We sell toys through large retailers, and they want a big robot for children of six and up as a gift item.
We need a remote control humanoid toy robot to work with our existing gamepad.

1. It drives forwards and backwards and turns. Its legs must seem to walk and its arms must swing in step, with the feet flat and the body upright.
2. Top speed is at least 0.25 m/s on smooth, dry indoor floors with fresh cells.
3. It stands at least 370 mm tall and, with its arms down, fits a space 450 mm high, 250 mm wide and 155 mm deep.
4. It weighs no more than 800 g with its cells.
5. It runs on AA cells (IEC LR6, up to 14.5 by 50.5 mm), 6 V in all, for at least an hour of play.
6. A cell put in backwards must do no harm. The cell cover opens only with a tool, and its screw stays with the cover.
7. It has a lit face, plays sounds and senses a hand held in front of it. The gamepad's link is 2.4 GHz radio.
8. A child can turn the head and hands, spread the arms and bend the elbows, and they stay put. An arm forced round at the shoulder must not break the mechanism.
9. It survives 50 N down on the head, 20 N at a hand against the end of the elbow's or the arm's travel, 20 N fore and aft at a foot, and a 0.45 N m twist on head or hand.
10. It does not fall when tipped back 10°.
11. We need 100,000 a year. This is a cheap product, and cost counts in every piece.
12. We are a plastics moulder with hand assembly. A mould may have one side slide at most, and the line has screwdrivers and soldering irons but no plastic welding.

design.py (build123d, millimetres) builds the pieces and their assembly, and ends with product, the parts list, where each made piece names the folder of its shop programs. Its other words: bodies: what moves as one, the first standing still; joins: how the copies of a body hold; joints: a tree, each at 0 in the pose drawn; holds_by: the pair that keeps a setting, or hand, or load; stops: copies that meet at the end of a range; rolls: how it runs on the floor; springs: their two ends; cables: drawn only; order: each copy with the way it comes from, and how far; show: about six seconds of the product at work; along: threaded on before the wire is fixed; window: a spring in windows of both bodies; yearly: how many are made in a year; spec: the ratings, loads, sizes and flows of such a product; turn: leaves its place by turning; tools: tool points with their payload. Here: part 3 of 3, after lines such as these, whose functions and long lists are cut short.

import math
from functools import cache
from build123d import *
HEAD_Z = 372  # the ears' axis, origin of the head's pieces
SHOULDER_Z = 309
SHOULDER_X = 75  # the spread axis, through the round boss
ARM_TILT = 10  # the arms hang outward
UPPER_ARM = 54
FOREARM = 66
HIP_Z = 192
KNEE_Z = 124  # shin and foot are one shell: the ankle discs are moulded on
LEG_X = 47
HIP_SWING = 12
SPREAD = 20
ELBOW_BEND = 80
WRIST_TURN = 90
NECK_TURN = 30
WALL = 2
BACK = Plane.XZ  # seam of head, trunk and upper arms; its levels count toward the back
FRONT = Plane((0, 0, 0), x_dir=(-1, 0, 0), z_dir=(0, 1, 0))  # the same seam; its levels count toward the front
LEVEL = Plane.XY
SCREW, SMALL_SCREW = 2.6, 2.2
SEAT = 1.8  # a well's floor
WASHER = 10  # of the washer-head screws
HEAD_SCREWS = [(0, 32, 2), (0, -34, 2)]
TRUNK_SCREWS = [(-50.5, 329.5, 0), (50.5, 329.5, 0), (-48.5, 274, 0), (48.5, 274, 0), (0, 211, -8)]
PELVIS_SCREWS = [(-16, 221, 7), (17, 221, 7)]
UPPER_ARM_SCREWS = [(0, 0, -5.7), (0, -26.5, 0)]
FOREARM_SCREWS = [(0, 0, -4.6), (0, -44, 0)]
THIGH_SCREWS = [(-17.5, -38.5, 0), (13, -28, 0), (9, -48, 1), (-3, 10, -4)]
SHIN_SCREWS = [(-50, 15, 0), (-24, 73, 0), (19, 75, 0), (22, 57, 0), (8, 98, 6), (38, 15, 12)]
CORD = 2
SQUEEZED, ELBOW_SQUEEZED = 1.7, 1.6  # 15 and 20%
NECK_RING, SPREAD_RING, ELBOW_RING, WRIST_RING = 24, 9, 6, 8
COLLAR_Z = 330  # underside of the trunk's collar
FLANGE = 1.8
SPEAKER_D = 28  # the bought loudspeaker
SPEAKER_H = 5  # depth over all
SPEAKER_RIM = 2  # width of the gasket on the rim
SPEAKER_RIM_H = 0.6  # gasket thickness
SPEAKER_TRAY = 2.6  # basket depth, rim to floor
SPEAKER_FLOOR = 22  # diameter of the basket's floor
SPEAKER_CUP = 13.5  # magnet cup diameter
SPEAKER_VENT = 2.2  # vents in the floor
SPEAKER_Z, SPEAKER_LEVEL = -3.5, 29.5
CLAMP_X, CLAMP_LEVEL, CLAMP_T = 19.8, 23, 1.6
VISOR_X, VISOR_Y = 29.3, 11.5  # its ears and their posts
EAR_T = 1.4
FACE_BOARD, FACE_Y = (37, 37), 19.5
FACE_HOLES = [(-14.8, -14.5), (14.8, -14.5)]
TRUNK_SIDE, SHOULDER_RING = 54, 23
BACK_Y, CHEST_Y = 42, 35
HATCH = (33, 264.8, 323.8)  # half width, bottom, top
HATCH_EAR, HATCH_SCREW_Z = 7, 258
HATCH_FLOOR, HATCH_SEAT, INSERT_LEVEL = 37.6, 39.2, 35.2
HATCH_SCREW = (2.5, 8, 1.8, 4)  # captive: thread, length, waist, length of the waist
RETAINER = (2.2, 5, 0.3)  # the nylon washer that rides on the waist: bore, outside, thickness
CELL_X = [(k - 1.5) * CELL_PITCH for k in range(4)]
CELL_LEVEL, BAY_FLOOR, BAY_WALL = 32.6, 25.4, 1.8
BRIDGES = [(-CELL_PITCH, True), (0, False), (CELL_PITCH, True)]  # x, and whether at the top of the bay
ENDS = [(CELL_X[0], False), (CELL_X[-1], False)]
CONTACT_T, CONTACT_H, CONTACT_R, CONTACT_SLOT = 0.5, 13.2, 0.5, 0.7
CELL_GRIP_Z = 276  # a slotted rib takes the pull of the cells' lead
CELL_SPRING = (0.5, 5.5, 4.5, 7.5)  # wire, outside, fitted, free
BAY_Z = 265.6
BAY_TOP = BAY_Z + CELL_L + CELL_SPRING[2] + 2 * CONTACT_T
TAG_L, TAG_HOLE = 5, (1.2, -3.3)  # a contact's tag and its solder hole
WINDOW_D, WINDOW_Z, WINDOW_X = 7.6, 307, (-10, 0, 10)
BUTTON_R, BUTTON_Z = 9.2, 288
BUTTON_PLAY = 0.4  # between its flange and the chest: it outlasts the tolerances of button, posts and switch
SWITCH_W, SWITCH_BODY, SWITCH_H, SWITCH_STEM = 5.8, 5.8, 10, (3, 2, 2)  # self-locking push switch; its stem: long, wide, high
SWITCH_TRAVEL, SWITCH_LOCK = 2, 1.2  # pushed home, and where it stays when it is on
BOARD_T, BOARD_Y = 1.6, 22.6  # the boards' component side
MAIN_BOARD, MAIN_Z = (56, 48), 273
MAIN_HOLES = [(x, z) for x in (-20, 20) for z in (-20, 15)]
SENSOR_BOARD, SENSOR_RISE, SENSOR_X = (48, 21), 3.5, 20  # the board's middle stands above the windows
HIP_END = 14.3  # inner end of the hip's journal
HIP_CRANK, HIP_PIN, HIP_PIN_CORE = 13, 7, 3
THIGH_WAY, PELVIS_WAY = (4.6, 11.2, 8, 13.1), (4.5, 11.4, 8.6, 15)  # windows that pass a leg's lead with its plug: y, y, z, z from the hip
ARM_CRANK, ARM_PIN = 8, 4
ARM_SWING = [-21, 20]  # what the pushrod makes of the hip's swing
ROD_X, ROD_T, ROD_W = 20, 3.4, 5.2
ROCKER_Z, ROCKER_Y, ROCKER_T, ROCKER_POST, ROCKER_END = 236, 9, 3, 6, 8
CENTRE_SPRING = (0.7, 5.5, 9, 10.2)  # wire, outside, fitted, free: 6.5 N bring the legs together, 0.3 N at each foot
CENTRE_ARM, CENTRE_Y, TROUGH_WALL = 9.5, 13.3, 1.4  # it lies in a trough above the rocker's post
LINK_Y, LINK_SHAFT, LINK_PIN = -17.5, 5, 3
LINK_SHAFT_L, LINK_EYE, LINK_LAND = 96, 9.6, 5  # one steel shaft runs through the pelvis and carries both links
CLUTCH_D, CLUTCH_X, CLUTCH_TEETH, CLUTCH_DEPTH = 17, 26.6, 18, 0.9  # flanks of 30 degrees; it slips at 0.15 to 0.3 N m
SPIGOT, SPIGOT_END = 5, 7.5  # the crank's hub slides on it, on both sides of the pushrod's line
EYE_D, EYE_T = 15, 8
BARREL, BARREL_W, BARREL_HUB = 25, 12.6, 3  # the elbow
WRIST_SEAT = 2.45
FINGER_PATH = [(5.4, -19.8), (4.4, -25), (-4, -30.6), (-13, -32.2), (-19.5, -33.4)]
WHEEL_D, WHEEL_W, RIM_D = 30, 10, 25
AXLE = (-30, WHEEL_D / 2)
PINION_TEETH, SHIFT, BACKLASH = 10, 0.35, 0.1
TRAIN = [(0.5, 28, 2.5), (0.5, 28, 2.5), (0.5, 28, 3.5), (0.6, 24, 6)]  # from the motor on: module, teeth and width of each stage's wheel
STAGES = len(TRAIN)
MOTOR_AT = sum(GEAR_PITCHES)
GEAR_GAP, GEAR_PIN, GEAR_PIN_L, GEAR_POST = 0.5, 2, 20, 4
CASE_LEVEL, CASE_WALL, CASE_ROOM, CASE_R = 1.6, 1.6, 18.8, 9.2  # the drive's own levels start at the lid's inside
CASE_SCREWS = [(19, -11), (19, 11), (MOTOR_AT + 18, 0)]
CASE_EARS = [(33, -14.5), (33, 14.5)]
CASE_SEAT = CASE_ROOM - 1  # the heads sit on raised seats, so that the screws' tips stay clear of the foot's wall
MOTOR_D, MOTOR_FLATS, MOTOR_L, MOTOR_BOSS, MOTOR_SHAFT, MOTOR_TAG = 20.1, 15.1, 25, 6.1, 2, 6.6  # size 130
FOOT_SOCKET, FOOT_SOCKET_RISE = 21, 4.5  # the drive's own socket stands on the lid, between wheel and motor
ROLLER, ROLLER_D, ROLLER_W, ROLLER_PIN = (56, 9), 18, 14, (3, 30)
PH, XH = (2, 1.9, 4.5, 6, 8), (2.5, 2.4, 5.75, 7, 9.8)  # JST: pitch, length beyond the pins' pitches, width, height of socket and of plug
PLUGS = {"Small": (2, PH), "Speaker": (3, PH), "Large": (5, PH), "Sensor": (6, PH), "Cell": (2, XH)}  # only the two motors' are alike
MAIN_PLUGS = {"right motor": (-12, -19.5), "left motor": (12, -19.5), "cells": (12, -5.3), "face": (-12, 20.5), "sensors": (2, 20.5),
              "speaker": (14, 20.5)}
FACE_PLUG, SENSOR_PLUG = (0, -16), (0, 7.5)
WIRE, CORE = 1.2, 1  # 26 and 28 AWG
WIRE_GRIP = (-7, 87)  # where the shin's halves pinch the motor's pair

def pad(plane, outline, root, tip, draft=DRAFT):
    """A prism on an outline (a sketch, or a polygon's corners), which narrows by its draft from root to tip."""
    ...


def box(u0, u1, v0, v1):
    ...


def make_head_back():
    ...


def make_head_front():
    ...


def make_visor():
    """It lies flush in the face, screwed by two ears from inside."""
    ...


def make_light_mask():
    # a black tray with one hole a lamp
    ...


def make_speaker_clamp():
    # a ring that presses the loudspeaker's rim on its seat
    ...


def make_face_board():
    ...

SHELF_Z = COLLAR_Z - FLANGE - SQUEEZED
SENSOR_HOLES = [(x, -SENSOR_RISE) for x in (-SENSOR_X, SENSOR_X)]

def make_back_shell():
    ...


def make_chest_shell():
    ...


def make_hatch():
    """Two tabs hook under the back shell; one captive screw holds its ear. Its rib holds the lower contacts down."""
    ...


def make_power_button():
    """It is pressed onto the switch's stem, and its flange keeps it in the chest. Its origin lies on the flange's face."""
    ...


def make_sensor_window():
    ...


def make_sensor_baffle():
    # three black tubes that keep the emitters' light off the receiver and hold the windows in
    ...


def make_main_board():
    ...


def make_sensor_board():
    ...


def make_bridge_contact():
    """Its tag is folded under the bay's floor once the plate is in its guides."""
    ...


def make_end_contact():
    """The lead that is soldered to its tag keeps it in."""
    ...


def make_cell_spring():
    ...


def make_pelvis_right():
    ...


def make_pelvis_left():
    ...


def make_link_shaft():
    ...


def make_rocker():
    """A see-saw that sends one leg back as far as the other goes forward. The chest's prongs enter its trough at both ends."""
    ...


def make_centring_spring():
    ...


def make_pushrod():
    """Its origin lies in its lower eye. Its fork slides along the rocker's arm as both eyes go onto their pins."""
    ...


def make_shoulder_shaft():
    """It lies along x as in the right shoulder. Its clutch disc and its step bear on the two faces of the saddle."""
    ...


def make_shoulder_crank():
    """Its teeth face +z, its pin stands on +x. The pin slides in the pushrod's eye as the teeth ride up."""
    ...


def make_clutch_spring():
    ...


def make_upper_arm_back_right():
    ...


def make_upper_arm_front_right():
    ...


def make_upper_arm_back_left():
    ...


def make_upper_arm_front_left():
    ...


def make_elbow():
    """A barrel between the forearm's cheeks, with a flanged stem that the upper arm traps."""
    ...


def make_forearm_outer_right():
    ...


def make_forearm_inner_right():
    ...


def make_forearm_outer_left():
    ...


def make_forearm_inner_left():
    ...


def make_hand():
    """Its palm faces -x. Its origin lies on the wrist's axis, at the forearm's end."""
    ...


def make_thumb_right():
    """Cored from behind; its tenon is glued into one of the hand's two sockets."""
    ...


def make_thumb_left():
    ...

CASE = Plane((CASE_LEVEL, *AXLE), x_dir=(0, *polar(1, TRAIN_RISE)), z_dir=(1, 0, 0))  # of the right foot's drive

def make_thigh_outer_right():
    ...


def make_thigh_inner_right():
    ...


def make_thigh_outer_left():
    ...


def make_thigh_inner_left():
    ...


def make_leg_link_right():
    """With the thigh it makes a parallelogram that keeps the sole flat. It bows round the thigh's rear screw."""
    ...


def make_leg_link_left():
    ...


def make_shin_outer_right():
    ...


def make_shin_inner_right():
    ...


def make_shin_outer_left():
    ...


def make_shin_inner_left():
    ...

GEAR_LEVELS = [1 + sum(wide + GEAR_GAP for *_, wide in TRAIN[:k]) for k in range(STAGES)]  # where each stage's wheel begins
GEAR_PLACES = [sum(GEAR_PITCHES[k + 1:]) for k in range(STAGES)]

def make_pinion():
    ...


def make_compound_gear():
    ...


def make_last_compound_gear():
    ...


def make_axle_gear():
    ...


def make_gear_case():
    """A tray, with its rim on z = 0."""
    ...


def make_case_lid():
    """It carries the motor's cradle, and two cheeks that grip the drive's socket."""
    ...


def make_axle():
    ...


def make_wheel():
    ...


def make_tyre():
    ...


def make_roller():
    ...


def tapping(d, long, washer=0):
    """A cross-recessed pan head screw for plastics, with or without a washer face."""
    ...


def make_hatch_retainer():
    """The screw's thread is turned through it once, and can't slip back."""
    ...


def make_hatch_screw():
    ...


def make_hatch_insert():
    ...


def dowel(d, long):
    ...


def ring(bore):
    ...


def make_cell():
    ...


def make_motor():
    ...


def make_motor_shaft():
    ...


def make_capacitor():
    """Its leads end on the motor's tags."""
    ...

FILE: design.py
def make_speaker_basket():
    a, b, g = SPEAKER_D / 2 - SPEAKER_RIM - 0.8, SPEAKER_FLOOR / 2, -SPEAKER_RIM_H
    with BuildPart() as basket:
        with BuildSketch(Plane.XZ):  # 0.5 mm sheet, pressed to a tray with a flat rim
            with BuildLine():
                Polyline((0, -SPEAKER_TRAY), (b, -SPEAKER_TRAY), (a, g), (SPEAKER_D / 2, g), (SPEAKER_D / 2, g - 0.5), (a + 0.5, g - 0.5), (b + 0.4, -SPEAKER_TRAY - 0.5), (0, -SPEAKER_TRAY - 0.5), close=True)
            make_face()
        revolve(axis=Axis.Z)
        with PolarLocations((SPEAKER_CUP + SPEAKER_FLOOR) / 4, 6):
            Cylinder(SPEAKER_VENT / 2, 100, mode=Mode.SUBTRACT)
        with Locations((0, 0, -SPEAKER_H)):
            Cylinder(SPEAKER_CUP / 2, SPEAKER_H - SPEAKER_TRAY, align=(Align.CENTER, Align.CENTER, Align.MIN))  # the magnet in its cup
        fillet(basket.edges().group_by(Axis.Z)[0], 0.5)
    return basket.part


def make_speaker_cone():
    a, g, c = SPEAKER_D / 2 - SPEAKER_RIM, -SPEAKER_RIM_H, SPEAKER_CUP * 0.36
    roll, low = 0.07 * SPEAKER_D, -SPEAKER_TRAY + 0.6
    with BuildPart() as cone:
        with BuildSketch(Plane.XZ):  # rim, roll, cone and dome: one curve drawn twice, 0.25 mm apart
            with BuildLine():
                for up in (0, 0.25):
                    Line((a - 0.02, g + up), (a - 0.8, g + up))
                    ThreePointArc((a - 0.8, g + up), (a - 0.8 - roll / 2, g + up + 0.1 * roll), (a - 0.8 - roll, g + up))
                    Line((a - 0.8 - roll, g + up), (c, low + up))
                    ThreePointArc((c, low + up), (c / 2, low + up + 0.19 * c), (0, low + up + 0.25 * c))
                Line((a - 0.02, g), (a - 0.02, g + 0.25))
                Line((0, low + 0.25 * c), (0, low + 0.25 * c + 0.25))
            make_face()
        revolve(axis=Axis.Z)
    return cone.part


def make_speaker_gasket():
    with BuildPart() as gasket:
        Cylinder(SPEAKER_D / 2, SPEAKER_RIM_H, align=(Align.CENTER, Align.CENTER, Align.MAX))
        Cylinder(SPEAKER_D / 2 - SPEAKER_RIM, SPEAKER_RIM_H, align=(Align.CENTER, Align.CENTER, Align.MAX), mode=Mode.SUBTRACT)
    return gasket.part


def make_speaker_terminals():
    wide = (SPEAKER_FLOOR - SPEAKER_CUP) / 2 - 0.6
    with BuildPart() as terminals:
        with Locations((0, -(SPEAKER_FLOOR + SPEAKER_CUP) / 4, -SPEAKER_TRAY - 0.5)):
            Box(SPEAKER_CUP * 0.38, wide, 0.6, align=(Align.CENTER, Align.CENTER, Align.MAX))
        with Locations((-SPEAKER_CUP * 0.1, -(SPEAKER_FLOOR + SPEAKER_CUP) / 4, -SPEAKER_TRAY - 1.1), (SPEAKER_CUP * 0.1, -(SPEAKER_FLOOR + SPEAKER_CUP) / 4, -SPEAKER_TRAY - 1.1)):
            Cylinder(min(wide, SPEAKER_CUP * 0.2) * 0.4, 0.2, align=(Align.CENTER, Align.CENTER, Align.MAX))  # solder
    return terminals.part


def make_switch():
    with BuildPart() as body:
        Box(SWITCH_W, SWITCH_W, SWITCH_BODY, align=(Align.CENTER, Align.CENTER, Align.MIN))
        add(pad(LEVEL, box(-2.1, 2.1, -1.8, 1.8), 1, SWITCH_BODY, 0), mode=Mode.SUBTRACT)
    return body.part


def make_switch_button():
    long, wide, high = SWITCH_STEM
    with BuildPart() as button:
        add(pad(LEVEL, box(-2, 2, -1.7, 1.7), 1 + SWITCH_TRAVEL, SWITCH_H - high, 0))
        add(pad(LEVEL, box(-long / 2, long / 2, -wide / 2, wide / 2), SWITCH_H - high, SWITCH_H, 0))
        chamfer(button.edges().group_by(Axis.Z)[-1], 0.3)
    return button.part


def socket_length(pins, series):
    return series[0] * pins + series[1]


def socket(kind):
    pins, series = PLUGS[kind]
    long, wide, high = socket_length(pins, series) / 2, series[2] / 2, series[3]
    with BuildPart() as shroud:
        add(pad(LEVEL, box(-long, long, -wide, wide), 0, high, 0))
        add(pad(LEVEL, box(0.5 - long, long - 0.5, 0.5 - wide, wide - 0.5), 1.5, high, 0), mode=Mode.SUBTRACT)
        add(pad(LEVEL, box(-0.6, 0.6, 1, wide + 1), 2, high, 0), mode=Mode.SUBTRACT)  # keyway
    return shroud.part


def plug(kind):
    pins, series = PLUGS[kind]
    long, wide, high = socket_length(pins, series) / 2, series[2] / 2, series[4]
    with BuildPart() as housing:
        add(pad(LEVEL, box(0.5 - long, long - 0.5, 0.48 - wide, wide - 0.48), 1.5, high, 0))
        add(pad(LEVEL, box(-0.5, 0.5, 1, wide), 2.5, high, 0))  # key
        add(pad(LEVEL, box(-long, long, -wide, wide), high - 1, high, 0))
    return housing.part


# ================================================================ where the pieces stand; way is 1 on the right, -1 on the left
WAYS = (1, -1)
HEAD = Pos(Z=HEAD_Z)
MAIN = Location(FRONT) * Pos(0, MAIN_Z, BOARD_Y - BOARD_T)
SENSORS = Location(FRONT) * Pos(0, WINDOW_Z + SENSOR_RISE, BOARD_Y - BOARD_T)
FACE = HEAD * Location(FRONT) * Pos(Z=FACE_Y - BOARD_T)
SPEAKER = HEAD * Location(BACK) * Pos(0, SPEAKER_Z, SPEAKER_LEVEL)
OVER = Rot(Y=180)
ON_MAIN = {name: MAIN * Pos(*at) * OVER for name, at in MAIN_PLUGS.items()}
MOTOR_SOCKETS = [ON_MAIN["right motor"], ON_MAIN["left motor"]]
FACE_SOCKETS = [ON_MAIN["face"], FACE * Pos(*FACE_PLUG) * OVER]
SENSOR_SOCKETS = [ON_MAIN["sensors"], SENSORS * Pos(*SENSOR_PLUG) * OVER]
CENTRE_ENDS = [[way * CENTRE_SPRING[2] / 2, CENTRE_Y, ROCKER_Z + CENTRE_ARM] for way in (-1, 1)]


def facing(at, toward):
    return Location(Plane(at, z_dir=toward))


def shoulder(way):
    return Pos(way * SHOULDER_X, 0, SHOULDER_Z) * Rot(Y=-way * ARM_TILT)


def elbow(way):
    return shoulder(way) * Pos(Z=-UPPER_ARM)


def wrist(way):
    return elbow(way) * Pos(Z=-FOREARM)


def hip(way):
    return Pos(way * LEG_X, 0, HIP_Z)


def foot(way):
    return Pos(X=way * LEG_X)


def outward(way, level, at):
    """A place on a side view, with its z outward."""
    return Location(Plane((way * level, *at), x_dir=(0, 1, 0), z_dir=(way, 0, 0)))


def drive(way):
    return Location(Plane((way * (LEG_X + CASE_LEVEL), *AXLE), x_dir=CASE.x_dir, z_dir=(way, 0, 0)))


def motor(way):
    return drive(way) * Pos(MOTOR_AT, 0, -CASE_WALL)


def foot_socket(way):
    return drive(way) * Pos(FOOT_SOCKET, 0, -CASE_WALL - FOOT_SOCKET_RISE) * OVER


def gear(way, stage):
    """Each gear is turned so that it meshes with the one before."""
    turn = 0
    for _, teeth, _ in TRAIN[:stage + 1]:
        turn = (180 - turn * PINION_TEETH) / teeth
    return drive(way) * Pos(GEAR_PLACES[stage], 0, GEAR_LEVELS[stage]) * Rot(Z=turn)


def wheel(way):
    return drive(way) * Pos(Z=-CASE_WALL - WHEEL_W / 2 - 0.6)


def from_back(link, screws):
    return [link * Location(BACK) * Pos(u, v, meet + SEAT) for u, v, meet in screws]


def from_inside(link, way, screws):
    return [link * outward(way, meet - SEAT, (u, v)) * OVER for u, v, meet in screws]


def bay(x, top):
    """A place on the floor of the cell bay at one of its ends, with its z toward the cells."""
    return Location(Plane((x, -BAY_FLOOR, BAY_TOP if top else BAY_Z), x_dir=(1 if top else -1, 0, 0), z_dir=(0, 0, -1 if top else 1)))


def cell_end(k):
    """Where cell k's minus end is sprung: every other cell lies head down."""
    return bay(CELL_X[k], k % 2) * Pos(0, CELL_LEVEL - BAY_FLOOR, CONTACT_T)


if __name__ == "__main__":
    screw, small_screw, washer_screw = tapping(SCREW, 8), tapping(SMALL_SCREW, 6), tapping(SCREW, 8, WASHER)
    elbow_piece, hand, pushrod = make_elbow(), make_hand(), make_pushrod()
    shoulder_shaft, shoulder_crank, clutch_spring = make_shoulder_shaft(), make_shoulder_crank(), make_clutch_spring()
    gear_case, case_lid, axle = make_gear_case(), make_case_lid(), make_axle()
    pinion, compound_gear, last_gear, axle_gear = make_pinion(), make_compound_gear(), make_last_compound_gear(), make_axle_gear()
    rim, tyre, roller = make_wheel(), make_tyre(), make_roller()
    can, motor_shaft, capacitor = make_motor(), make_motor_shaft(), make_capacitor()
    window, cell, cell_spring = make_sensor_window(), make_cell(), make_cell_spring()
    bridge_contact, end_contact = make_bridge_contact(), make_end_contact()
    assembly = Compound(children=[
        Location() * make_chest_shell(),  # Chest shell-1
        Location() * make_back_shell(),  # Back shell-1
        *[place * screw for place in from_back(Location(), TRUNK_SCREWS)],  # Trunk screw
        Location() * make_hatch(),  # Hatch-1
        Location(BACK) * Pos(0, HATCH_SCREW_Z, HATCH_SEAT) * make_hatch_screw(),  # Hatch screw-1
        Location(BACK) * Pos(0, HATCH_SCREW_Z, HATCH_FLOOR - RETAINER[2]) * make_hatch_retainer(),  # Hatch retainer-1
        Location(BACK) * Pos(0, HATCH_SCREW_Z, INSERT_LEVEL) * make_hatch_insert(),  # Hatch insert-1
        *[bay(x, top) * bridge_contact for x, top in BRIDGES],  # Bridge contact
        *[bay(x, top) * end_contact for x, top in ENDS],  # End contact
        *[cell_end(k) * cell_spring for k in range(4)],  # Cell spring
        *[cell_end(k) * Pos(Z=CELL_SPRING[2]) * cell for k in range(4)],  # Cell
        *[Location(FRONT) * Pos(x, WINDOW_Z, CHEST_Y - WALL) * window for x in WINDOW_X],  # Sensor window
        Location(FRONT) * Pos(0, WINDOW_Z, BOARD_Y) * make_sensor_baffle(),  # Sensor baffle-1
        SENSORS * make_sensor_board(),  # Sensor board-1
        *[SENSORS * Pos(*at) * OVER * tapping(SCREW, 10) for at in SENSOR_HOLES],  # Sensor screw
        Location(FRONT) * Pos(0, BUTTON_Z, CHEST_Y - WALL - BUTTON_PLAY) * make_power_button(),  # Power button-1
        Location(FRONT) * Pos(0, BUTTON_Z, BOARD_Y) * make_switch(),  # Switch-1
        Location(FRONT) * Pos(0, BUTTON_Z, BOARD_Y) * make_switch_button(),  # Switch button-1
        MAIN * make_main_board(),  # Main board-1
        *[MAIN * Pos(*at) * OVER * small_screw for at in MAIN_HOLES],  # Board screw
        *[place * socket("Small") for place in MOTOR_SOCKETS],  # Small socket
        *[place * plug("Small") for place in MOTOR_SOCKETS + [foot_socket(way) for way in WAYS]],  # Small plug
        *[place * socket("Large") for place in FACE_SOCKETS],  # Large socket
        *[place * plug("Large") for place in FACE_SOCKETS],  # Large plug
        *[place * socket("Sensor") for place in SENSOR_SOCKETS],  # Sensor socket
        *[place * plug("Sensor") for place in SENSOR_SOCKETS],  # Sensor plug
        ON_MAIN["speaker"] * socket("Speaker"),  # Speaker socket-1
        ON_MAIN["speaker"] * plug("Speaker"),  # Speaker plug-1
        ON_MAIN["cells"] * socket("Cell"),  # Cell socket-1
        ON_MAIN["cells"] * plug("Cell"),  # Cell plug-1
        HEAD * make_head_front(),  # Head front-1
        HEAD * make_head_back(),  # Head back-1
        *[place * screw for place in from_back(HEAD, HEAD_SCREWS)],  # Head screw
        HEAD * make_visor(),  # Visor-1
        HEAD * Location(FRONT) * Pos(Z=VISOR_Y - 2 * EAR_T) * make_light_mask(),  # Light mask-1
        *[HEAD * Location(FRONT) * Pos(x, 0, VISOR_Y - 2 * EAR_T) * OVER * screw for x in (-VISOR_X, VISOR_X)],  # Visor screw
        FACE * make_face_board(),  # Face board-1
        *[FACE * Pos(*at) * OVER * small_screw for at in FACE_HOLES],  # Face screw
        SPEAKER * make_speaker_basket(),  # Speaker basket-1
        SPEAKER * make_speaker_cone(),  # Speaker cone-1
        SPEAKER * make_speaker_gasket(),  # Speaker gasket-1
        SPEAKER * make_speaker_terminals(),  # Speaker terminals-1
        SPEAKER * Pos(Z=CLAMP_LEVEL - SPEAKER_LEVEL) * make_speaker_clamp(),  # Speaker clamp-1

        *[SPEAKER * Pos(x, 0, CLAMP_LEVEL - SPEAKER_LEVEL - CLAMP_T) * OVER * small_screw for x in (-CLAMP_X, CLAMP_X)],  # Clamp screw
        Pos(Z=SHELF_Z + SQUEEZED / 2) * ring(NECK_RING),  # Neck ring-1
        Location() * make_pelvis_right(),  # Pelvis right-1
        Location() * make_pelvis_left(),  # Pelvis left-1
        *[place * screw for place in from_inside(Location(), 1, PELVIS_SCREWS)],  # Pelvis screw
        outward(1, -LINK_SHAFT_L / 2, (LINK_Y, HIP_Z)) * make_link_shaft(),  # Link shaft-1
        Location(FRONT) * Pos(0, ROCKER_Z, ROCKER_Y) * make_rocker(),  # Rocker-1
        facing(CENTRE_ENDS[0], (1, 0, 0)) * make_centring_spring(),  # Centring spring-1
        Location(FRONT) * Pos(0, ROCKER_Z, ROCKER_Y - 0.2) * OVER * washer_screw,  # Rocker screw-1
        *[Pos(way * ROD_X, HIP_CRANK, HIP_Z) * pushrod for way in WAYS],  # Pushrod
        *[Pos(Z=SHOULDER_Z) * Rot(Z=90 - 90 * way) * shoulder_shaft for way in WAYS],  # Shoulder shaft
        *[outward(way, CLUTCH_X, (0, SHOULDER_Z)) * Rot(Z=180) * shoulder_crank for way in WAYS],  # Shoulder crank
        *[outward(way, SPIGOT_END, (0, SHOULDER_Z)) * clutch_spring for way in WAYS],  # Clutch spring
        *[outward(way, SPIGOT_END, (0, SHOULDER_Z)) * OVER * washer_screw for way in WAYS],  # Clutch screw
        shoulder(1) * make_upper_arm_back_right(),  # Upper arm back right-1
        shoulder(1) * make_upper_arm_front_right(),  # Upper arm front right-1
        shoulder(-1) * make_upper_arm_back_left(),  # Upper arm back left-1
        shoulder(-1) * make_upper_arm_front_left(),  # Upper arm front left-1
        *[place * screw for way in WAYS for place in from_back(shoulder(way), UPPER_ARM_SCREWS)],  # Upper arm screw
        *[shoulder(way) * Location(FRONT) * Pos(Z=(EYE_T + SQUEEZED) / 2) * ring(SPREAD_RING) for way in WAYS],  # Shoulder ring
        *[elbow(way) * elbow_piece for way in WAYS],  # Elbow
        *[elbow(way) * outward(way, -BARREL_HUB - ELBOW_SQUEEZED / 2, (0, 0)) * ring(ELBOW_RING) for way in WAYS],  # Elbow ring
        elbow(1) * make_forearm_outer_right(),  # Forearm outer right-1
        elbow(1) * make_forearm_inner_right(),  # Forearm inner right-1
        elbow(-1) * make_forearm_outer_left(),  # Forearm outer left-1
        elbow(-1) * make_forearm_inner_left(),  # Forearm inner left-1
        *[place * screw for way in WAYS for place in from_inside(elbow(way), way, FOREARM_SCREWS)],  # Forearm screw
        *[wrist(way) * Rot(Z=90 - 90 * way) * hand for way in WAYS],  # Hand
        wrist(1) * make_thumb_right(),  # Thumb right-1
        wrist(-1) * make_thumb_left(),  # Thumb left-1
        *[wrist(way) * Pos(Z=WRIST_SEAT + FLANGE + SQUEEZED / 2) * ring(WRIST_RING) for way in WAYS],  # Wrist ring
        hip(1) * make_thigh_outer_right(),  # Thigh outer right-1
        hip(1) * make_thigh_inner_right(),  # Thigh inner right-1
        hip(-1) * make_thigh_outer_left(),  # Thigh outer left-1
        hip(-1) * make_thigh_inner_left(),  # Thigh inner left-1
        *[place * screw for way in WAYS for place in from_inside(hip(way), way, THIGH_SCREWS)],  # Thigh screw
        *[outward(way, HIP_END, (0, HIP_Z)) * OVER * washer_screw for way in WAYS],  # Hip screw
        hip(1) * make_leg_link_right(),  # Leg link right-1
        hip(-1) * make_leg_link_left(),  # Leg link left-1
        *[outward(way, LEG_X - 13, (LINK_Y, KNEE_Z)) * dowel(LINK_PIN, 26) for way in WAYS],  # Link pin
        foot(1) * make_shin_outer_right(),  # Shin outer right-1
        foot(1) * make_shin_inner_right(),  # Shin inner right-1
        foot(-1) * make_shin_outer_left(),  # Shin outer left-1
        foot(-1) * make_shin_inner_left(),  # Shin inner left-1
        *[place * screw for way in WAYS for place in from_inside(foot(way), way, SHIN_SCREWS)],  # Shin screw
        *[drive(way) * gear_case for way in WAYS],  # Gear case
        *[drive(way) * case_lid for way in WAYS],  # Case lid
        *[drive(way) * Pos(*at, -CASE_WALL) * OVER * small_screw for way in WAYS for at in CASE_SCREWS],  # Case screw
        *[drive(way) * Pos(*at, CASE_SEAT) * OVER * screw for way in WAYS for at in CASE_EARS],  # Drive screw
        *[motor(way) * can for way in WAYS],  # Motor
        *[motor(way) * motor_shaft for way in WAYS],  # Motor shaft
        *[motor(way) * Pos(Z=-MOTOR_L - 1.5) * Rot(Z=90 - 90 * way) * capacitor for way in WAYS],  # Capacitor
        *[foot_socket(way) * socket("Small") for way in WAYS],  # Foot socket
        *[drive(way) * Pos(MOTOR_AT, 0, 0.3) * pinion for way in WAYS],  # Pinion
        *[drive(way) * Pos(x, 0, (CASE_ROOM - GEAR_PIN_L) / 2) * dowel(GEAR_PIN, GEAR_PIN_L) for way in WAYS for x in GEAR_PLACES[:-1]],  # Gear pin
        *[gear(way, stage) * compound_gear for way in WAYS for stage in range(STAGES - 2)],  # Compound gear
        *[gear(way, STAGES - 2) * last_gear for way in WAYS],  # Last compound gear
        *[gear(way, STAGES - 1) * axle_gear for way in WAYS],  # Axle gear
        *[drive(way) * axle for way in WAYS],  # Axle
        *[wheel(way) * rim for way in WAYS],  # Wheel
        *[wheel(way) * tyre for way in WAYS],  # Tyre
        *[outward(way, LEG_X, ROLLER) * roller for way in WAYS],  # Roller
        *[outward(way, LEG_X - ROLLER_PIN[1] / 2, ROLLER) * dowel(*ROLLER_PIN) for way in WAYS],  # Roller pin
    ])


# ================================================================ the product
def made(names, material, finish, **more):
    return {name: {"folder": name.lower().replace(" ", "_"), "material": material, "finish": finish, **more} for name in names}


def bought(names, what, **more):
    return {name: {"bought": what, **more} for name in names}


def copies(name, count, first=0):
    return [f"{name}-{first + k + 1}" for k in range(count)]


def spot(place, *at):
    return list((place * Pos(*at)).position)


def heading(place, *way):
    return list((place * Pos(*way)).position - place.position)


def put(names, way, travel):
    return {"put": [names] if isinstance(names, str) else names, "from": list(way), "travel": travel}


def group(name, first, *steps):
    return {"group": name, "steps": [{"put": [first] if isinstance(first, str) else first}, *steps]}


X, AHEAD, BEHIND, UP, DOWN = [1, 0, 0], [0, 1, 0], [0, -1, 0], [0, 0, 1], [0, 0, -1]
RATIO = math.prod(teeth / PINION_TEETH for _, teeth, _ in TRAIN)


def limbs(way):
    """The bodies, joints and steps of one side."""
    side, k = ("right", 0) if way > 0 else ("left", 1)
    one = lambda name: f"{name}-{k + 1}"
    own = lambda name: f"{name} {side}-1"
    several = lambda name, count: copies(name, count, k * count)
    out, inward, arm_out, arm_in = [way, 0, 0], [-way, 0, 0], heading(elbow(way), way, 0, 0), heading(elbow(way), -way, 0, 0)
    gears, trains = [*several("Compound gear", STAGES - 2), one("Last compound gear")], [f"{side} gear {n + 1}" for n in range(STAGES - 1)]
    foot_plug = f"Small plug-{k + 3}"
    hip_pin, arm_pin = [way * ROD_X, HIP_CRANK, HIP_Z], [way * ROD_X, -ARM_CRANK, SHOULDER_Z]
    swing = [end * (HIP_SWING + 0.2 * k) for end in (-1, 1)]  # the left leg follows the right through the rocker's play

    def hinge(name, on, moves, at, axis, **more):
        return {"name": f"{side} {name}", "type": "hinge", "on": on if on == "trunk" else f"{side} {on}", "moves": f"{side} {moves}",
                "at": at, "axis": axis, **more}

    return {
        "bodies": {f"{side} {name}": members for name, members in {
            "thigh": [own("Thigh outer"), own("Thigh inner"), one("Hip screw"), *several("Thigh screw", len(THIGH_SCREWS))],
            "link": [own("Leg link")],
            "shin": [own("Shin outer"), own("Shin inner"), *several("Shin screw", len(SHIN_SCREWS)),
                     *map(one, ("Link pin", "Gear case", "Case lid", "Motor", "Capacitor", "Foot socket", "Roller pin")), foot_plug,
                     *several("Case screw", 3), *several("Drive screw", 2), *several("Gear pin", STAGES - 1)],
            "rotor": [one("Motor shaft"), one("Pinion")], **{f"gear {n + 1}": [name] for n, name in enumerate(gears)},
            "wheel": [*map(one, ("Axle", "Axle gear", "Wheel", "Tyre"))], "roller": [one("Roller")], "pushrod": [one("Pushrod")],
            "shoulder shaft": [*map(one, ("Shoulder shaft", "Shoulder crank", "Clutch spring", "Clutch screw"))],
            "upper arm": [own("Upper arm back"), own("Upper arm front"), one("Elbow"), one("Shoulder ring"),
                          *several("Upper arm screw", 2)],
            "forearm": [own("Forearm outer"), own("Forearm inner"), one("Elbow ring"), *several("Forearm screw", 2)],
            "hand": [one("Hand"), own("Thumb"), one("Wrist ring")]}.items()},
        "joins": [[one("Pinion"), one("Motor shaft"), "press"], [one("Axle gear"), one("Axle"), "press"],
                  [one("Wheel"), one("Axle"), "press"], [one("Tyre"), one("Wheel"), "press"],  # the tyre is stretched on
                  [one("Capacitor"), one("Motor"), "solder"], [own("Thumb"), one("Hand"), "glue"],
                  [one("Foot socket"), one("Case lid"), "press"], [foot_plug, one("Foot socket"), "press"]],
        "joints": [
            hinge("hip", "trunk", "thigh", spot(hip(way), 0, 0, 0), X, range=swing, holds_by="load"),  # the wheels swing the legs against the centring spring
            hinge("knee", "thigh", "shin", [way * LEG_X, 0, KNEE_Z], X, range=swing),
            hinge("link", "trunk", "link", [way * LEG_X, LINK_Y, HIP_Z], X, range=swing),
            hinge("pushrod", "thigh", "pushrod", hip_pin, X),
            # forced by hand, the clutch clicks on in steps of 20 degrees to the lug's stops at ARM_LIFT; crank and shaft stand as one body
            hinge("shoulder", "trunk", "shoulder shaft", [way * TRUNK_SIDE, 0, SHOULDER_Z], X, range=ARM_SWING),
            hinge("spread", "shoulder shaft", "upper arm", spot(shoulder(way), 0, 0, 0), [0, -way, 0], range=[0, SPREAD],
                  holds_by=[one("Shoulder ring"), one("Shoulder shaft")]),
            hinge("elbow", "upper arm", "forearm", spot(elbow(way), 0, 0, 0), heading(elbow(way), 1, 0, 0), range=[0, ELBOW_BEND],
                  holds_by=[one("Elbow ring"), one("Elbow")]),
            hinge("wrist", "forearm", "hand", spot(wrist(way), 0, 0, 0), heading(wrist(way), 0, 0, 1), range=[-WRIST_TURN, WRIST_TURN],
                  holds_by=[one("Wrist ring"), own("Forearm outer")]),
            hinge("wheel", "shin", "wheel", spot(wheel(way), 0, 0, 0), X),
            hinge("roller", "shin", "roller", [way * LEG_X, *ROLLER], X),
            hinge("motor", "shin", "rotor", spot(motor(way), 0, 0, 0), X),
            *[hinge(f"gear {n + 1}", "shin", f"gear {n + 1}", spot(gear(way, n), 0, 0, 0), X) for n in range(STAGES - 1)]],
        "stops": [{"joint": f"{side} {name}", "at": at, "between": between} for name, ends, between in (
            ("hip", swing, [own("Thigh inner"), own("Pelvis")]), ("spread", (0, SPREAD), [own("Upper arm back"), one("Shoulder shaft")]),
            ("elbow", (0, ELBOW_BEND), [own("Forearm outer"), one("Elbow")]),
            ("wrist", (-WRIST_TURN, WRIST_TURN), [one("Hand"), own("Forearm inner")])) for at in ends],
        "loops": [{"between": [f"{side} link", f"{side} shin"], "at": [way * LEG_X, LINK_Y, KNEE_Z], "axis": X},
                  {"between": [f"{side} pushrod", f"{side} shoulder shaft"], "at": arm_pin, "axis": X},
                  {"between": [f"{side} pushrod", "rocker"], "type": "slot", "at": [way * ROD_X, ROCKER_Y + ROCKER_T / 2, ROCKER_Z],
                   "axis": AHEAD, "along": X}],
        "couples": [{"follows": follows, "drive": driver, "ratio": -teeth / PINION_TEETH, "between": [small, large]}
                    for follows, driver, small, large, (_, teeth, _) in zip([f"{side} motor", *trains], [*trains, f"{side} wheel"],
                                                                            [one("Pinion"), *gears], [*gears, one("Axle gear")], TRAIN)][::-1],
        # peak: 0.9 A at stall behind the bridge's shunt, less 0.1 A for the motor's own drag, at 4.2 mN m/A, through 52.7 to 1 at 70%
        "drives": [{"joint": f"{side} wheel", "by": [one("Motor"), one("Motor shaft")], "rated": 0.025, "peak": 0.12,
                    "speed": round(12500 * 6 / RATIO, -2)}],
        "leg": [
            group(f"{side} motor", [one("Motor"), one("Motor shaft")], put(one("Capacitor"), inward, 6)),
            group(f"{side} axle", one("Axle"), put(one("Axle gear"), out, 14)),
            group(f"{side} wheel", one("Wheel"), put(one("Tyre"), inward, 14)),
            group(f"{side} drive", one("Case lid"), put(f"@{side} motor", inward, 25), put(one("Pinion"), out, 12),
                  put(several("Gear pin", STAGES - 1), out, 10),
                  *[put(name, out, 22) for name in gears], put(f"@{side} axle", out, 35), put(one("Gear case"), out, 22),
                  put(several("Case screw", 3), inward, 30), put(f"@{side} wheel", inward, 16), put(one("Foot socket"), inward, 10)),
            # the leg's lead, plugged at both ends, is laid into the open thigh, its upper plug through the inner half's window
            group(f"{side} thigh", own("Thigh outer"), put(own("Leg link"), inward, 30), put(own("Thigh inner"), inward, 30),
                  put(several("Thigh screw", len(THIGH_SCREWS)), inward, 45)),
            group(f"{side} shoulder", one("Shoulder shaft"), put(one("Shoulder crank"), inward, 25), put(one("Clutch spring"), inward, 14),
                  put(one("Clutch screw"), inward, 12)),
            group(f"{side} leg", own("Shin outer"), put(f"@{side} drive", inward, 40), put(several("Drive screw", 2), inward, 55),
                  put([one("Roller pin"), one("Link pin")], inward, 25),
                  put(one("Roller"), inward, 30), put(f"@{side} thigh", inward, 60), put(foot_plug, inward, 15),
                  put(own("Shin inner"), inward, 50),
                  put(several("Shin screw", len(SHIN_SCREWS)), inward, 55),
                  put(own("Pelvis"), inward, 30), put(one("Hip screw"), inward, 25))],
        # the shaft is laid into the chest's saddles; the pushrod goes down into the pelvis, forward over the rocker and outward onto its pins
        "linkage": [put(f"@{side} shoulder", BEHIND, 30),
                    {"put": [one("Pushrod")], "path": [[-way * 8.4, 0, 0], [0, -4.5, 0], [0, -6, 40], [0, -2, 14], [0, -6, 5], [0, -40, 0]]}],
        "arm": [
            group(f"{side} hand", one("Hand"), put(own("Thumb"), arm_in, 12), put(one("Wrist ring"), heading(wrist(way), 0, 0, 1), 8)),
            group(f"{side} forearm", own("Forearm outer"), put(one("Elbow"), arm_in, 18), put(one("Elbow ring"), arm_in, 8),
                  put(f"@{side} hand", arm_in, 25),
                  put(own("Forearm inner"), arm_in, 25), put(several("Forearm screw", 2), arm_in, 30)),
            put(own("Upper arm back"), BEHIND, 40), put(one("Shoulder ring"), AHEAD, 20), put(f"@{side} forearm", AHEAD, 45),
            put(own("Upper arm front"), AHEAD, 40), put(several("Upper arm screw", 2), BEHIND, 35)],
    }


def plug_pin(place, across, series=PH):
    return spot(place, across, 0, series[4])


def motor_tail(way, pole):
    """From a motor's tag to the socket on its own gear case."""
    shin, on_drive = "right shin" if way > 0 else "left shin", lambda *at: spot(drive(way), *at)
    inward, up, u, tag = [-way, 0, 0], heading(drive(way), 0, way, 0), FOOT_SOCKET + pole, MOTOR_AT + pole * MOTOR_TAG
    return {"d": WIRE, "finish": "red plastic" if pole > 0 else "black plastic", "through": [
        [shin, spot(foot_socket(way), -pole, 0, 0), [way, 0, 0]], [shin, on_drive(u, -way * 3.7, -CASE_WALL - 0.8), [-c for c in up]],
        [shin, on_drive(u, -way * 7.4, -CASE_WALL - FOOT_SOCKET_RISE), inward], [shin, on_drive(u + 2, -way * (9.6 + pole), -20), inward],
        [shin, on_drive(tag - 4, -way * (7.5 + 1.5 * pole), -CASE_WALL - MOTOR_L - 2), heading(drive(way), 1, way * 0.3, 0)],
        [shin, on_drive(tag, -way, -CASE_WALL - MOTOR_L - 2), up]]}


def leg_wire(way, pole):
    """From the plug in the foot up the shin and thigh, through the windows at the hip and outside the pushrod, to the main board."""
    side, apart = "right" if way > 0 else "left", WIRE / 2 * pole
    shin, thigh, inward = f"{side} shin", f"{side} thigh", [-way, 0, 0]
    start, end = plug_pin(foot_socket(way), -pole), plug_pin(MOTOR_SOCKETS[way < 0], -pole)
    y, z = (THIGH_WAY[0] + THIGH_WAY[1]) / 2 + apart, HIP_Z + (THIGH_WAY[2] + THIGH_WAY[3]) / 2
    return {"d": WIRE, "finish": "red plastic" if pole > 0 else "black plastic", "through": [
        [shin, start, inward], [shin, [way * 30.5, start[1] - 1, start[2] + 6], UP], [shin, [way * 36, -9 + apart, 58], [way * 0.4, 0, 1]],
        [shin, [way * (LEG_X + apart), *WIRE_GRIP], UP],
        [shin, [way * (LEG_X + apart), WIRE_GRIP[0], 111], UP], [thigh, [way * (LEG_X + apart), 0, 134], UP],
        [thigh, [way * (LEG_X + apart), 2, 168], UP], [thigh, [way * 45, y, HIP_Z], UP], [thigh, [way * 38, y, z], inward],
        [thigh, [way * 31, y, z], inward], ["trunk", [way * 24.4, y - 1, z + 7], UP], ["trunk", [way * 24.6, y - 2, 224], UP],
        ["trunk", [way * 28.5, y - 1, 242], UP], ["trunk", [way * 28, y + 0.5, end[2] - 6], UP],
        ["trunk", [end[0] + way * 4, y, end[2]], inward], ["trunk", end, AHEAD]]}


def cell_wire(x):
    """From an end contact through the grip, with a loop of 110 mm: the back shell lies open beside the chest while it is plugged in."""
    pole = math.copysign(1, x)
    apart, end = pole * WIRE / 2, plug_pin(ON_MAIN["cells"], -pole * XH[0] / 2, XH)
    y = BAY_WALL - BAY_FLOOR + 2.3 + apart
    return {"d": WIRE, "finish": "red plastic" if pole > 0 else "black plastic", "through": [["trunk", at, way] for at, way in (
        (spot(bay(x, False), 0, TAG_HOLE[1], CONTACT_T), [-pole, 0.5, 0]), ([pole * 6, y + 1, BAY_Z + 2], [-pole, 0, 0]), ([0, y, CELL_GRIP_Z], UP),
        ([apart, -19, 294], UP), ([apart, -11, 294], DOWN), ([apart, -11, 256], DOWN), ([apart, -3, 256], UP), ([apart - 2, -3, 278], UP),
        ([end[0], 4, 278], DOWN), (end, AHEAD))]}


def neck_lead(finish, start, leaves, x, end):
    return {"d": CORE, "finish": finish,
            "through": [["head", start, leaves], ["head", [x, -2, HEAD_Z - 30], DOWN], ["head", [x, -3, HEAD_Z - 45], DOWN],
                        ["trunk", [x, -7.5, SHOULDER_Z], DOWN], ["trunk", [end[0], 3, end[2]], AHEAD], ["trunk", end, AHEAD]]}


def sensor_lead(finish, pin):
    end, start = (plug_pin(place, pin) for place in SENSOR_SOCKETS)
    return {"d": CORE, "finish": finish,
            "through": [["trunk", start, BEHIND], ["trunk", [0.55 * start[0], 7.5, SHOULDER_Z + 3], DOWN],
                        ["trunk", [0.55 * start[0] - 1, 7.5, end[2] + 6], DOWN], ["trunk", end, AHEAD]]}


def cores(kind):
    """The colour of each core of a lead, and its place across the plug."""
    pins, series = PLUGS[kind]
    return [(f"{colour} plastic", series[0] * (k - (pins - 1) / 2))
            for k, colour in enumerate(("black", "white", "yellow", "blue", "red", "grey")[:pins])]


RIGHT, LEFT = limbs(1), limbs(-1)
SHELLS = [f"{link} {half} {side}"
          for link, halves in (("Upper arm", ("back", "front")), ("Forearm", ("outer", "inner")), ("Thigh", ("outer", "inner")),
                               ("Shin", ("outer", "inner")))
          for half in halves for side in ("right", "left")]
MAIN_SOCKETS = [*copies("Small socket", 2), *[f"{kind} socket-1" for kind in ("Large", "Sensor", "Speaker", "Cell")]]
WHITE = "#f2eff0 plastic"
MOTOR = "small brushed DC motor 130, 6 V, 12500 rpm, knurled shaft"
SWITCH = "self-locking push switch 5.8 x 5.8 x 10, push on, push off, 2 mm travel, 2.5 N"
LOUDSPEAKER, SPEAKER_PARTS = "small loudspeaker 28 x 5, 8 ohm, 0.5 W", [f"Speaker {name}-1"
                                                                        for name in ("basket", "cone", "gasket", "terminals")]

product = {
    "name": "Remote-controlled humanoid toy robot",
    "yearly": 100000,
    "pieces": {
        **made(["Chest shell", "Back shell", "Hatch", "Power button", "Head front", "Head back", "Pelvis right", "Pelvis left", *SHELLS,
                "Elbow", "Hand", "Thumb right", "Thumb left",
                "Leg link right", "Leg link left", "Wheel"], "ABS", WHITE),
        **made(["Light mask", "Sensor baffle", "Speaker clamp"], "ABS", "black plastic"),
        **made(["Gear case", "Case lid"], "acetal (POM)", "black plastic"),  # their bores are the axle's bearings
        **made(["Visor", "Sensor window"], "PC", "#0c0c10 plastic"),
        **made(["Rocker", "Pushrod", "Shoulder shaft", "Pinion", "Compound gear", "Last compound gear", "Axle gear", "Roller"],
               "acetal (POM)", "#ece8dc plastic"),
        **made(["Shoulder crank"], "PA6", "#ece8dc plastic"),  # it slides on the acetal shaft, greased
        **made(["Tyre"], "TPE", "black rubber"),
        **made(["Axle"], "cold-heading steel C10C", "nickel"), **made(["Link shaft"], "steel C45", "nickel"),
        **made(["Bridge contact"], "steel DC01", "nickel", set=True), **made(["End contact"], "steel DC01", "nickel"),
        **made(["Cell spring", "Clutch spring", "Centring spring"], "spring steel", "nickel"),
        **made(["Main board", "Sensor board", "Face board"], "FR4", "green"),
        **bought([f"{name} screw" for name in ("Trunk", "Head", "Visor", "Pelvis", "Upper arm", "Forearm", "Thigh", "Shin", "Drive")],
                 "TAPPING 2.6x8", finish="blackened steel"),
        **bought([f"{name} screw" for name in ("Board", "Face", "Clamp", "Case")], "TAPPING 2.2x6"),
        **bought([f"{name} screw" for name in ("Rocker", "Clutch", "Hip")], "washer-head screw for plastics 2.6 x 8, washer 10",
                 material="steel", finish="zinc steel", grams=0.9,
                 threads=[{"male": True, "d": SCREW, "pitch": -1.1, "from": [0, 0, 0], "to": [0, 0, -8]}]),
        **bought(["Sensor screw"], "TAPPING 2.6x10"),
        **bought(["Hatch screw"], "captive pan head screw M2.5 x 8, cross recess, waisted shank", material="steel", finish="zinc steel", grams=0.45,
                 threads=[{"male": True, "d": HATCH_SCREW[0], "pitch": 0.45, "from": [0, 0, -HATCH_SCREW[3]], "to": [0, 0, -HATCH_SCREW[1]]}]),
        **bought(["Hatch insert"], "INSERT M2.5x4"), **bought(["Hatch retainer"], "NYLON M2", flexible=True),
        **bought(["Gear pin"], "ISO2338 2x20"), **bought(["Link pin"], "ISO2338 3x26"), **bought(["Roller pin"], "ISO2338 3x30"),
        **{f"{name} ring": {"bought": f"ORING {bore}x{CORD}"}
           for name, bore in (("Neck", NECK_RING), ("Shoulder", SPREAD_RING), ("Elbow", ELBOW_RING), ("Wrist", WRIST_RING))},
        **bought(["Cell"], "CELL AA"),
        **bought(["Motor"], MOTOR, material="steel", finish="zinc steel", grams=16),
        **bought(["Motor shaft"], MOTOR, material="steel", finish="steel", grams=0.9),
        **bought(["Capacitor"], "ceramic disc capacitor 100 nF 50 V", material="ceramic, tinned copper leads", finish="#d9822b paint",
                 grams=0.15),
        **bought(["Speaker basket"], LOUDSPEAKER, material="zinc steel", finish="zinc steel", grams=5.2),
        **bought(["Speaker cone"], LOUDSPEAKER, material="paper or polyester film", finish="black", grams=0.16, flexible=True),
        **bought(["Speaker gasket"], LOUDSPEAKER, material="grey board", finish="grey", grams=0.08),
        **bought(["Speaker terminals"], LOUDSPEAKER, material="epoxy board with solder pads", finish="green", grams=0.03),
        **bought(["Switch"], SWITCH, material="pa6", finish="black plastic", grams=0.3),
        **bought(["Switch button"], SWITCH, material="pom", finish="grey plastic", grams=0.1),
        **{f"{kind} {name}": {"bought": f"JST PH {name}, {pins} pins, 2 A" if series == PH else f"JST XH {name}, {pins} pins, 3 A",
                              "material": "pa6", "finish": "#ece8dc plastic", "grams": pins / 10}
           for kind, (pins, series) in PLUGS.items() for name in ("socket", "plug")},
        **bought(["Foot socket"], "wire-mounted socket for JST PH, 2 pins, 2 A", material="pa6", finish="#ece8dc plastic", grams=0.2),
    },
    "bodies": {
        "trunk": ["Chest shell-1"],
        "head": ["Head front-1", "Head back-1", "Visor-1", "Light mask-1", "Face board-1", *SPEAKER_PARTS, "Speaker clamp-1", "Neck ring-1",
                 "Large socket-2", "Large plug-2",
                 *[name for kind in ("Head", "Visor", "Face", "Clamp") for name in copies(f"{kind} screw", 2)]],
        "button": ["Power button-1", "Switch button-1"], "rocker": ["Rocker-1"], **RIGHT["bodies"], **LEFT["bodies"]},
    "joins": [["Hatch insert-1", "Back shell-1", "press"],  # its knurl is melted in
              *[[name, "Back shell-1", "stake"] for name in copies("Bridge contact", 3)],  # by the folded tag
              ["Switch-1", "Main board-1", "solder"], ["Power button-1", "Switch button-1", "press"],
              *[[spring, plate, "solder"]
                for spring, plate in zip(copies("Cell spring", 4), ["End contact-1", *copies("Bridge contact", 3)])],
              *[[name, "Main board-1", "solder"] for name in MAIN_SOCKETS],
              ["Large socket-2", "Face board-1", "solder"], ["Sensor socket-2", "Sensor board-1", "solder"],
              # the plugs hold by their contacts and a friction lock, and pull out by hand
              *[[name.replace("socket", "plug"), name, "press"] for name in [*MAIN_SOCKETS, "Large socket-2", "Sensor socket-2"]],
              *RIGHT["joins"], *LEFT["joins"]],
    "joints": [
        *RIGHT["joints"], *LEFT["joints"],
        {"name": "rocker", "type": "hinge", "on": "trunk", "moves": "rocker", "at": [0, ROCKER_Y, ROCKER_Z], "axis": AHEAD},
        {"name": "neck", "type": "hinge", "on": "trunk", "moves": "head", "at": [0, 0, COLLAR_Z], "axis": UP,
         "range": [-NECK_TURN, NECK_TURN], "holds_by": ["Neck ring-1", "Chest shell-1"]},
        {"name": "button", "type": "slide", "on": "trunk", "moves": "button", "at": [0, CHEST_Y, BUTTON_Z], "axis": BEHIND,
         "range": [0, SWITCH_TRAVEL], "holds_by": ["Switch button-1", "Switch-1"]}],  # the switch's own spring and catch
    "springs": [{"copy": "Centring spring-1", "from": ["trunk", CENTRE_ENDS[0]], "to": ["rocker", CENTRE_ENDS[1]], "window": True}],
    "stops": [*RIGHT["stops"], *LEFT["stops"],
              *[{"joint": "neck", "at": at, "between": ["Head front-1", "Chest shell-1"]} for at in (-NECK_TURN, NECK_TURN)],
              {"joint": "button", "at": SWITCH_TRAVEL, "between": ["Switch button-1", "Switch-1"]}],
    **{key: RIGHT[key] + LEFT[key] for key in ("loops", "couples", "drives")},
    "tools": [{"on": f"Hand-{k + 1}", "at": spot(wrist(way), 0, 0, FINGER_PATH[-1][1]), "payload_kg": 0}
              for k, way in enumerate(WAYS)],  # 153 from the shoulder; the hands carry nothing
    "rolls": {"along": AHEAD,
              "wheels": [["right wheel", "Tyre-1"], ["left wheel", "Tyre-2"], ["right roller", "Roller-1"], ["left roller", "Roller-2"]]},
    # Rails: four AA cells give 6 V, 2.1 A at most, through a 3 A plug, a 2.5 A resettable fuse, a MOSFET against a reversed set and
    # the main MOSFET. The chest button's self-locking switch works that one's gate, so it cuts the drives whatever the controller does,
    # and nothing draws current when it is off. The switched 6 V feeds both bridges and the speaker's transistor (0.2 A);
    # a regulator gives 3.3 V, 0.13 A at most, to controller, radio, face and sensors.
    # Each motor (5 ohm; 0.26 A at its rated load) has a MOSFET bridge, a 1 ohm shunt, a 0.35 A resettable fuse, and a 26 AWG pair
    # through its leg with a 2 A plug at each end. Stalled it draws 0.9 A; the controller reads the shunt and stops it within 0.5 s.
    # The controller's inputs alone work the bridges' gates, so a motor may be reversed while it turns.
    # The gamepad comes in by 2.4 GHz radio, from any side. The speaker's pair and the face's five cores pass through the neck;
    # the two infrared emitters and their receiver, which sense hands and obstacles, share six cores.
    "cables": [
        *[wire(way, pole) for wire in (motor_tail, leg_wire) for way in WAYS for pole in (1, -1)],
        cell_wire(CELL_X[0]), cell_wire(CELL_X[-1]),
        *[neck_lead("green plastic", spot(SPEAKER, 1.35 * pole, -8.9, -3.9), AHEAD, -6 + 0.6 * pole, plug_pin(ON_MAIN["speaker"], 2 * pole))
          for pole in (1, -1)],
        *[neck_lead(finish, plug_pin(FACE_SOCKETS[1], pin), BEHIND, 6.6 + 0.55 * pin, plug_pin(FACE_SOCKETS[0], pin))
          for finish, pin in cores("Large")],
        *[sensor_lead(finish, pin) for finish, pin in cores("Sensor")]],
    # The chest lies face down as the nest; legs, shafts, pushrods and head go into it one at a time.
    # The pivots of hips, knees and links, the shoulder saddles and the rocker's post get silicone grease, so that the spring centres the legs.
    "order": [
        *RIGHT["leg"], *LEFT["leg"],
        group("legs", "@right leg", put("Link shaft-1", [-1, 0, 0], 55), put("@left leg", [-1, 0, 0], 55),
              put(copies("Pelvis screw", 2), [-1, 0, 0], 45)),
        group("switch", ["Switch-1", "Switch button-1"]),
        group("main board", "Main board-1", put("@switch", AHEAD, 5), put(MAIN_SOCKETS, BEHIND, 5), put("Power button-1", AHEAD, 8)),
        group("sensor board", "Sensor board-1", put("Sensor socket-2", BEHIND, 5)),
        group("rocker", "Rocker-1", put("Centring spring-1", AHEAD, 10)),
        {"put": ["Chest shell-1"]}, *[put(name, BEHIND, 45) for name in copies("Sensor window", 3)], put("Sensor baffle-1", BEHIND, 45),
        put("@sensor board", BEHIND, 35), put(copies("Sensor screw", 2), BEHIND, 35),
        put("@main board", BEHIND, 40), put(copies("Board screw", 4), BEHIND, 35),
        put(copies("Sensor plug", 2), BEHIND, 30), put("@rocker", BEHIND, 25), put("Rocker screw-1", BEHIND, 30),
        put("@legs", BEHIND, 90), put(copies("Small plug", 2), BEHIND, 30), *RIGHT["linkage"], *LEFT["linkage"],
        group("face board", "Face board-1", put("Large socket-2", BEHIND, 5)),
        group("face", "Light mask-1", put("@face board", BEHIND, 15), put(copies("Face screw", 2), BEHIND, 20),
              put("Large plug-2", BEHIND, 10)),
        group("head back", "Head back-1", put(SPEAKER_PARTS, AHEAD, 35), put("Speaker clamp-1", AHEAD, 35),
              put(copies("Clamp screw", 2), AHEAD, 35)),
        group("head", "Head front-1", put("Visor-1", BEHIND, 45), put("@face", BEHIND, 35), put(copies("Visor screw", 2), BEHIND, 25),
              put("@head back", BEHIND, 20),
              put(copies("Head screw", 2), BEHIND, 45), put("Neck ring-1", DOWN, 8)),
        put("@head", BEHIND, 80), put(["Large plug-1", "Speaker plug-1"], BEHIND, 40),
        *[group(f"contact {k + 1}", plate, put(f"Cell spring-{k + 1}", [0, 0, (-1) ** k], 5))
          for k, plate in enumerate(["End contact-1", *copies("Bridge contact", 3)])],
        group("back", "Back shell-1", put("Hatch insert-1", AHEAD, 45), *[put(f"@contact {k + 1}", BEHIND, 25) for k in range(4)],
              put("End contact-2", BEHIND, 25)),
        put("Cell plug-1", BEHIND, 40), put("@back", BEHIND, 55), put(copies("Trunk screw", 5), BEHIND, 60), *RIGHT["arm"], *LEFT["arm"],
        put(copies("Cell", 4), BEHIND, 20),
        put("Hatch retainer-1", BEHIND, 10),  # the screw is driven through it into the insert, and from then on stays with the hatch
        {"put": ["Hatch-1"], "turn": {"at": [0, WALL - BACK_Y, HATCH[2]], "axis": X, "angle": -8}, "path": [[0, -0.4, -1.8], [0, -15, 0]]},
        put("Hatch screw-1", BEHIND, 12)],
    "show": [
        {"light": True, "move": {"button": SWITCH_TRAVEL}, "seconds": 0.3},
        {"move": {"button": SWITCH_LOCK, "right elbow": 50, "left elbow": 50, "neck": 25}, "seconds": 0.8},
        {"move": {"roll": 30, "right hip": HIP_SWING}, "seconds": 0.6},
        {"move": {"roll": 90, "right hip": -HIP_SWING, "neck": -25}, "seconds": 0.9},
        {"move": {"roll": 150, "right hip": HIP_SWING, "neck": 0}, "seconds": 0.9}, {"move": {"roll": 180, "right hip": 0}, "seconds": 0.6},
        {"move": {"roll": 0, "right spread": SPREAD, "left spread": SPREAD, "right elbow": ELBOW_BEND, "left elbow": ELBOW_BEND,
                  "right wrist": 80, "left wrist": -80}, "seconds": 1.6}],
    # Loads: a child leans on the head, pushes an elbow, a spread arm and a leg to their stops, and twists head and hand with the toy standard's 0.45 N m.
    "spec": {"size": [225, 140, 410], "grams": 800, "volts": 6,
             "loads": [{"on": "Head back-1", "newtons": 50, "way": DOWN}, {"joint": "right elbow", "newtons": 20},
                       {"joint": "right spread", "newtons": 20}, {"joint": "right hip", "newtons": 20},
                       {"joint": "neck", "newton_metres": 0.45}, {"joint": "right wrist", "newton_metres": 0.45}]},
}
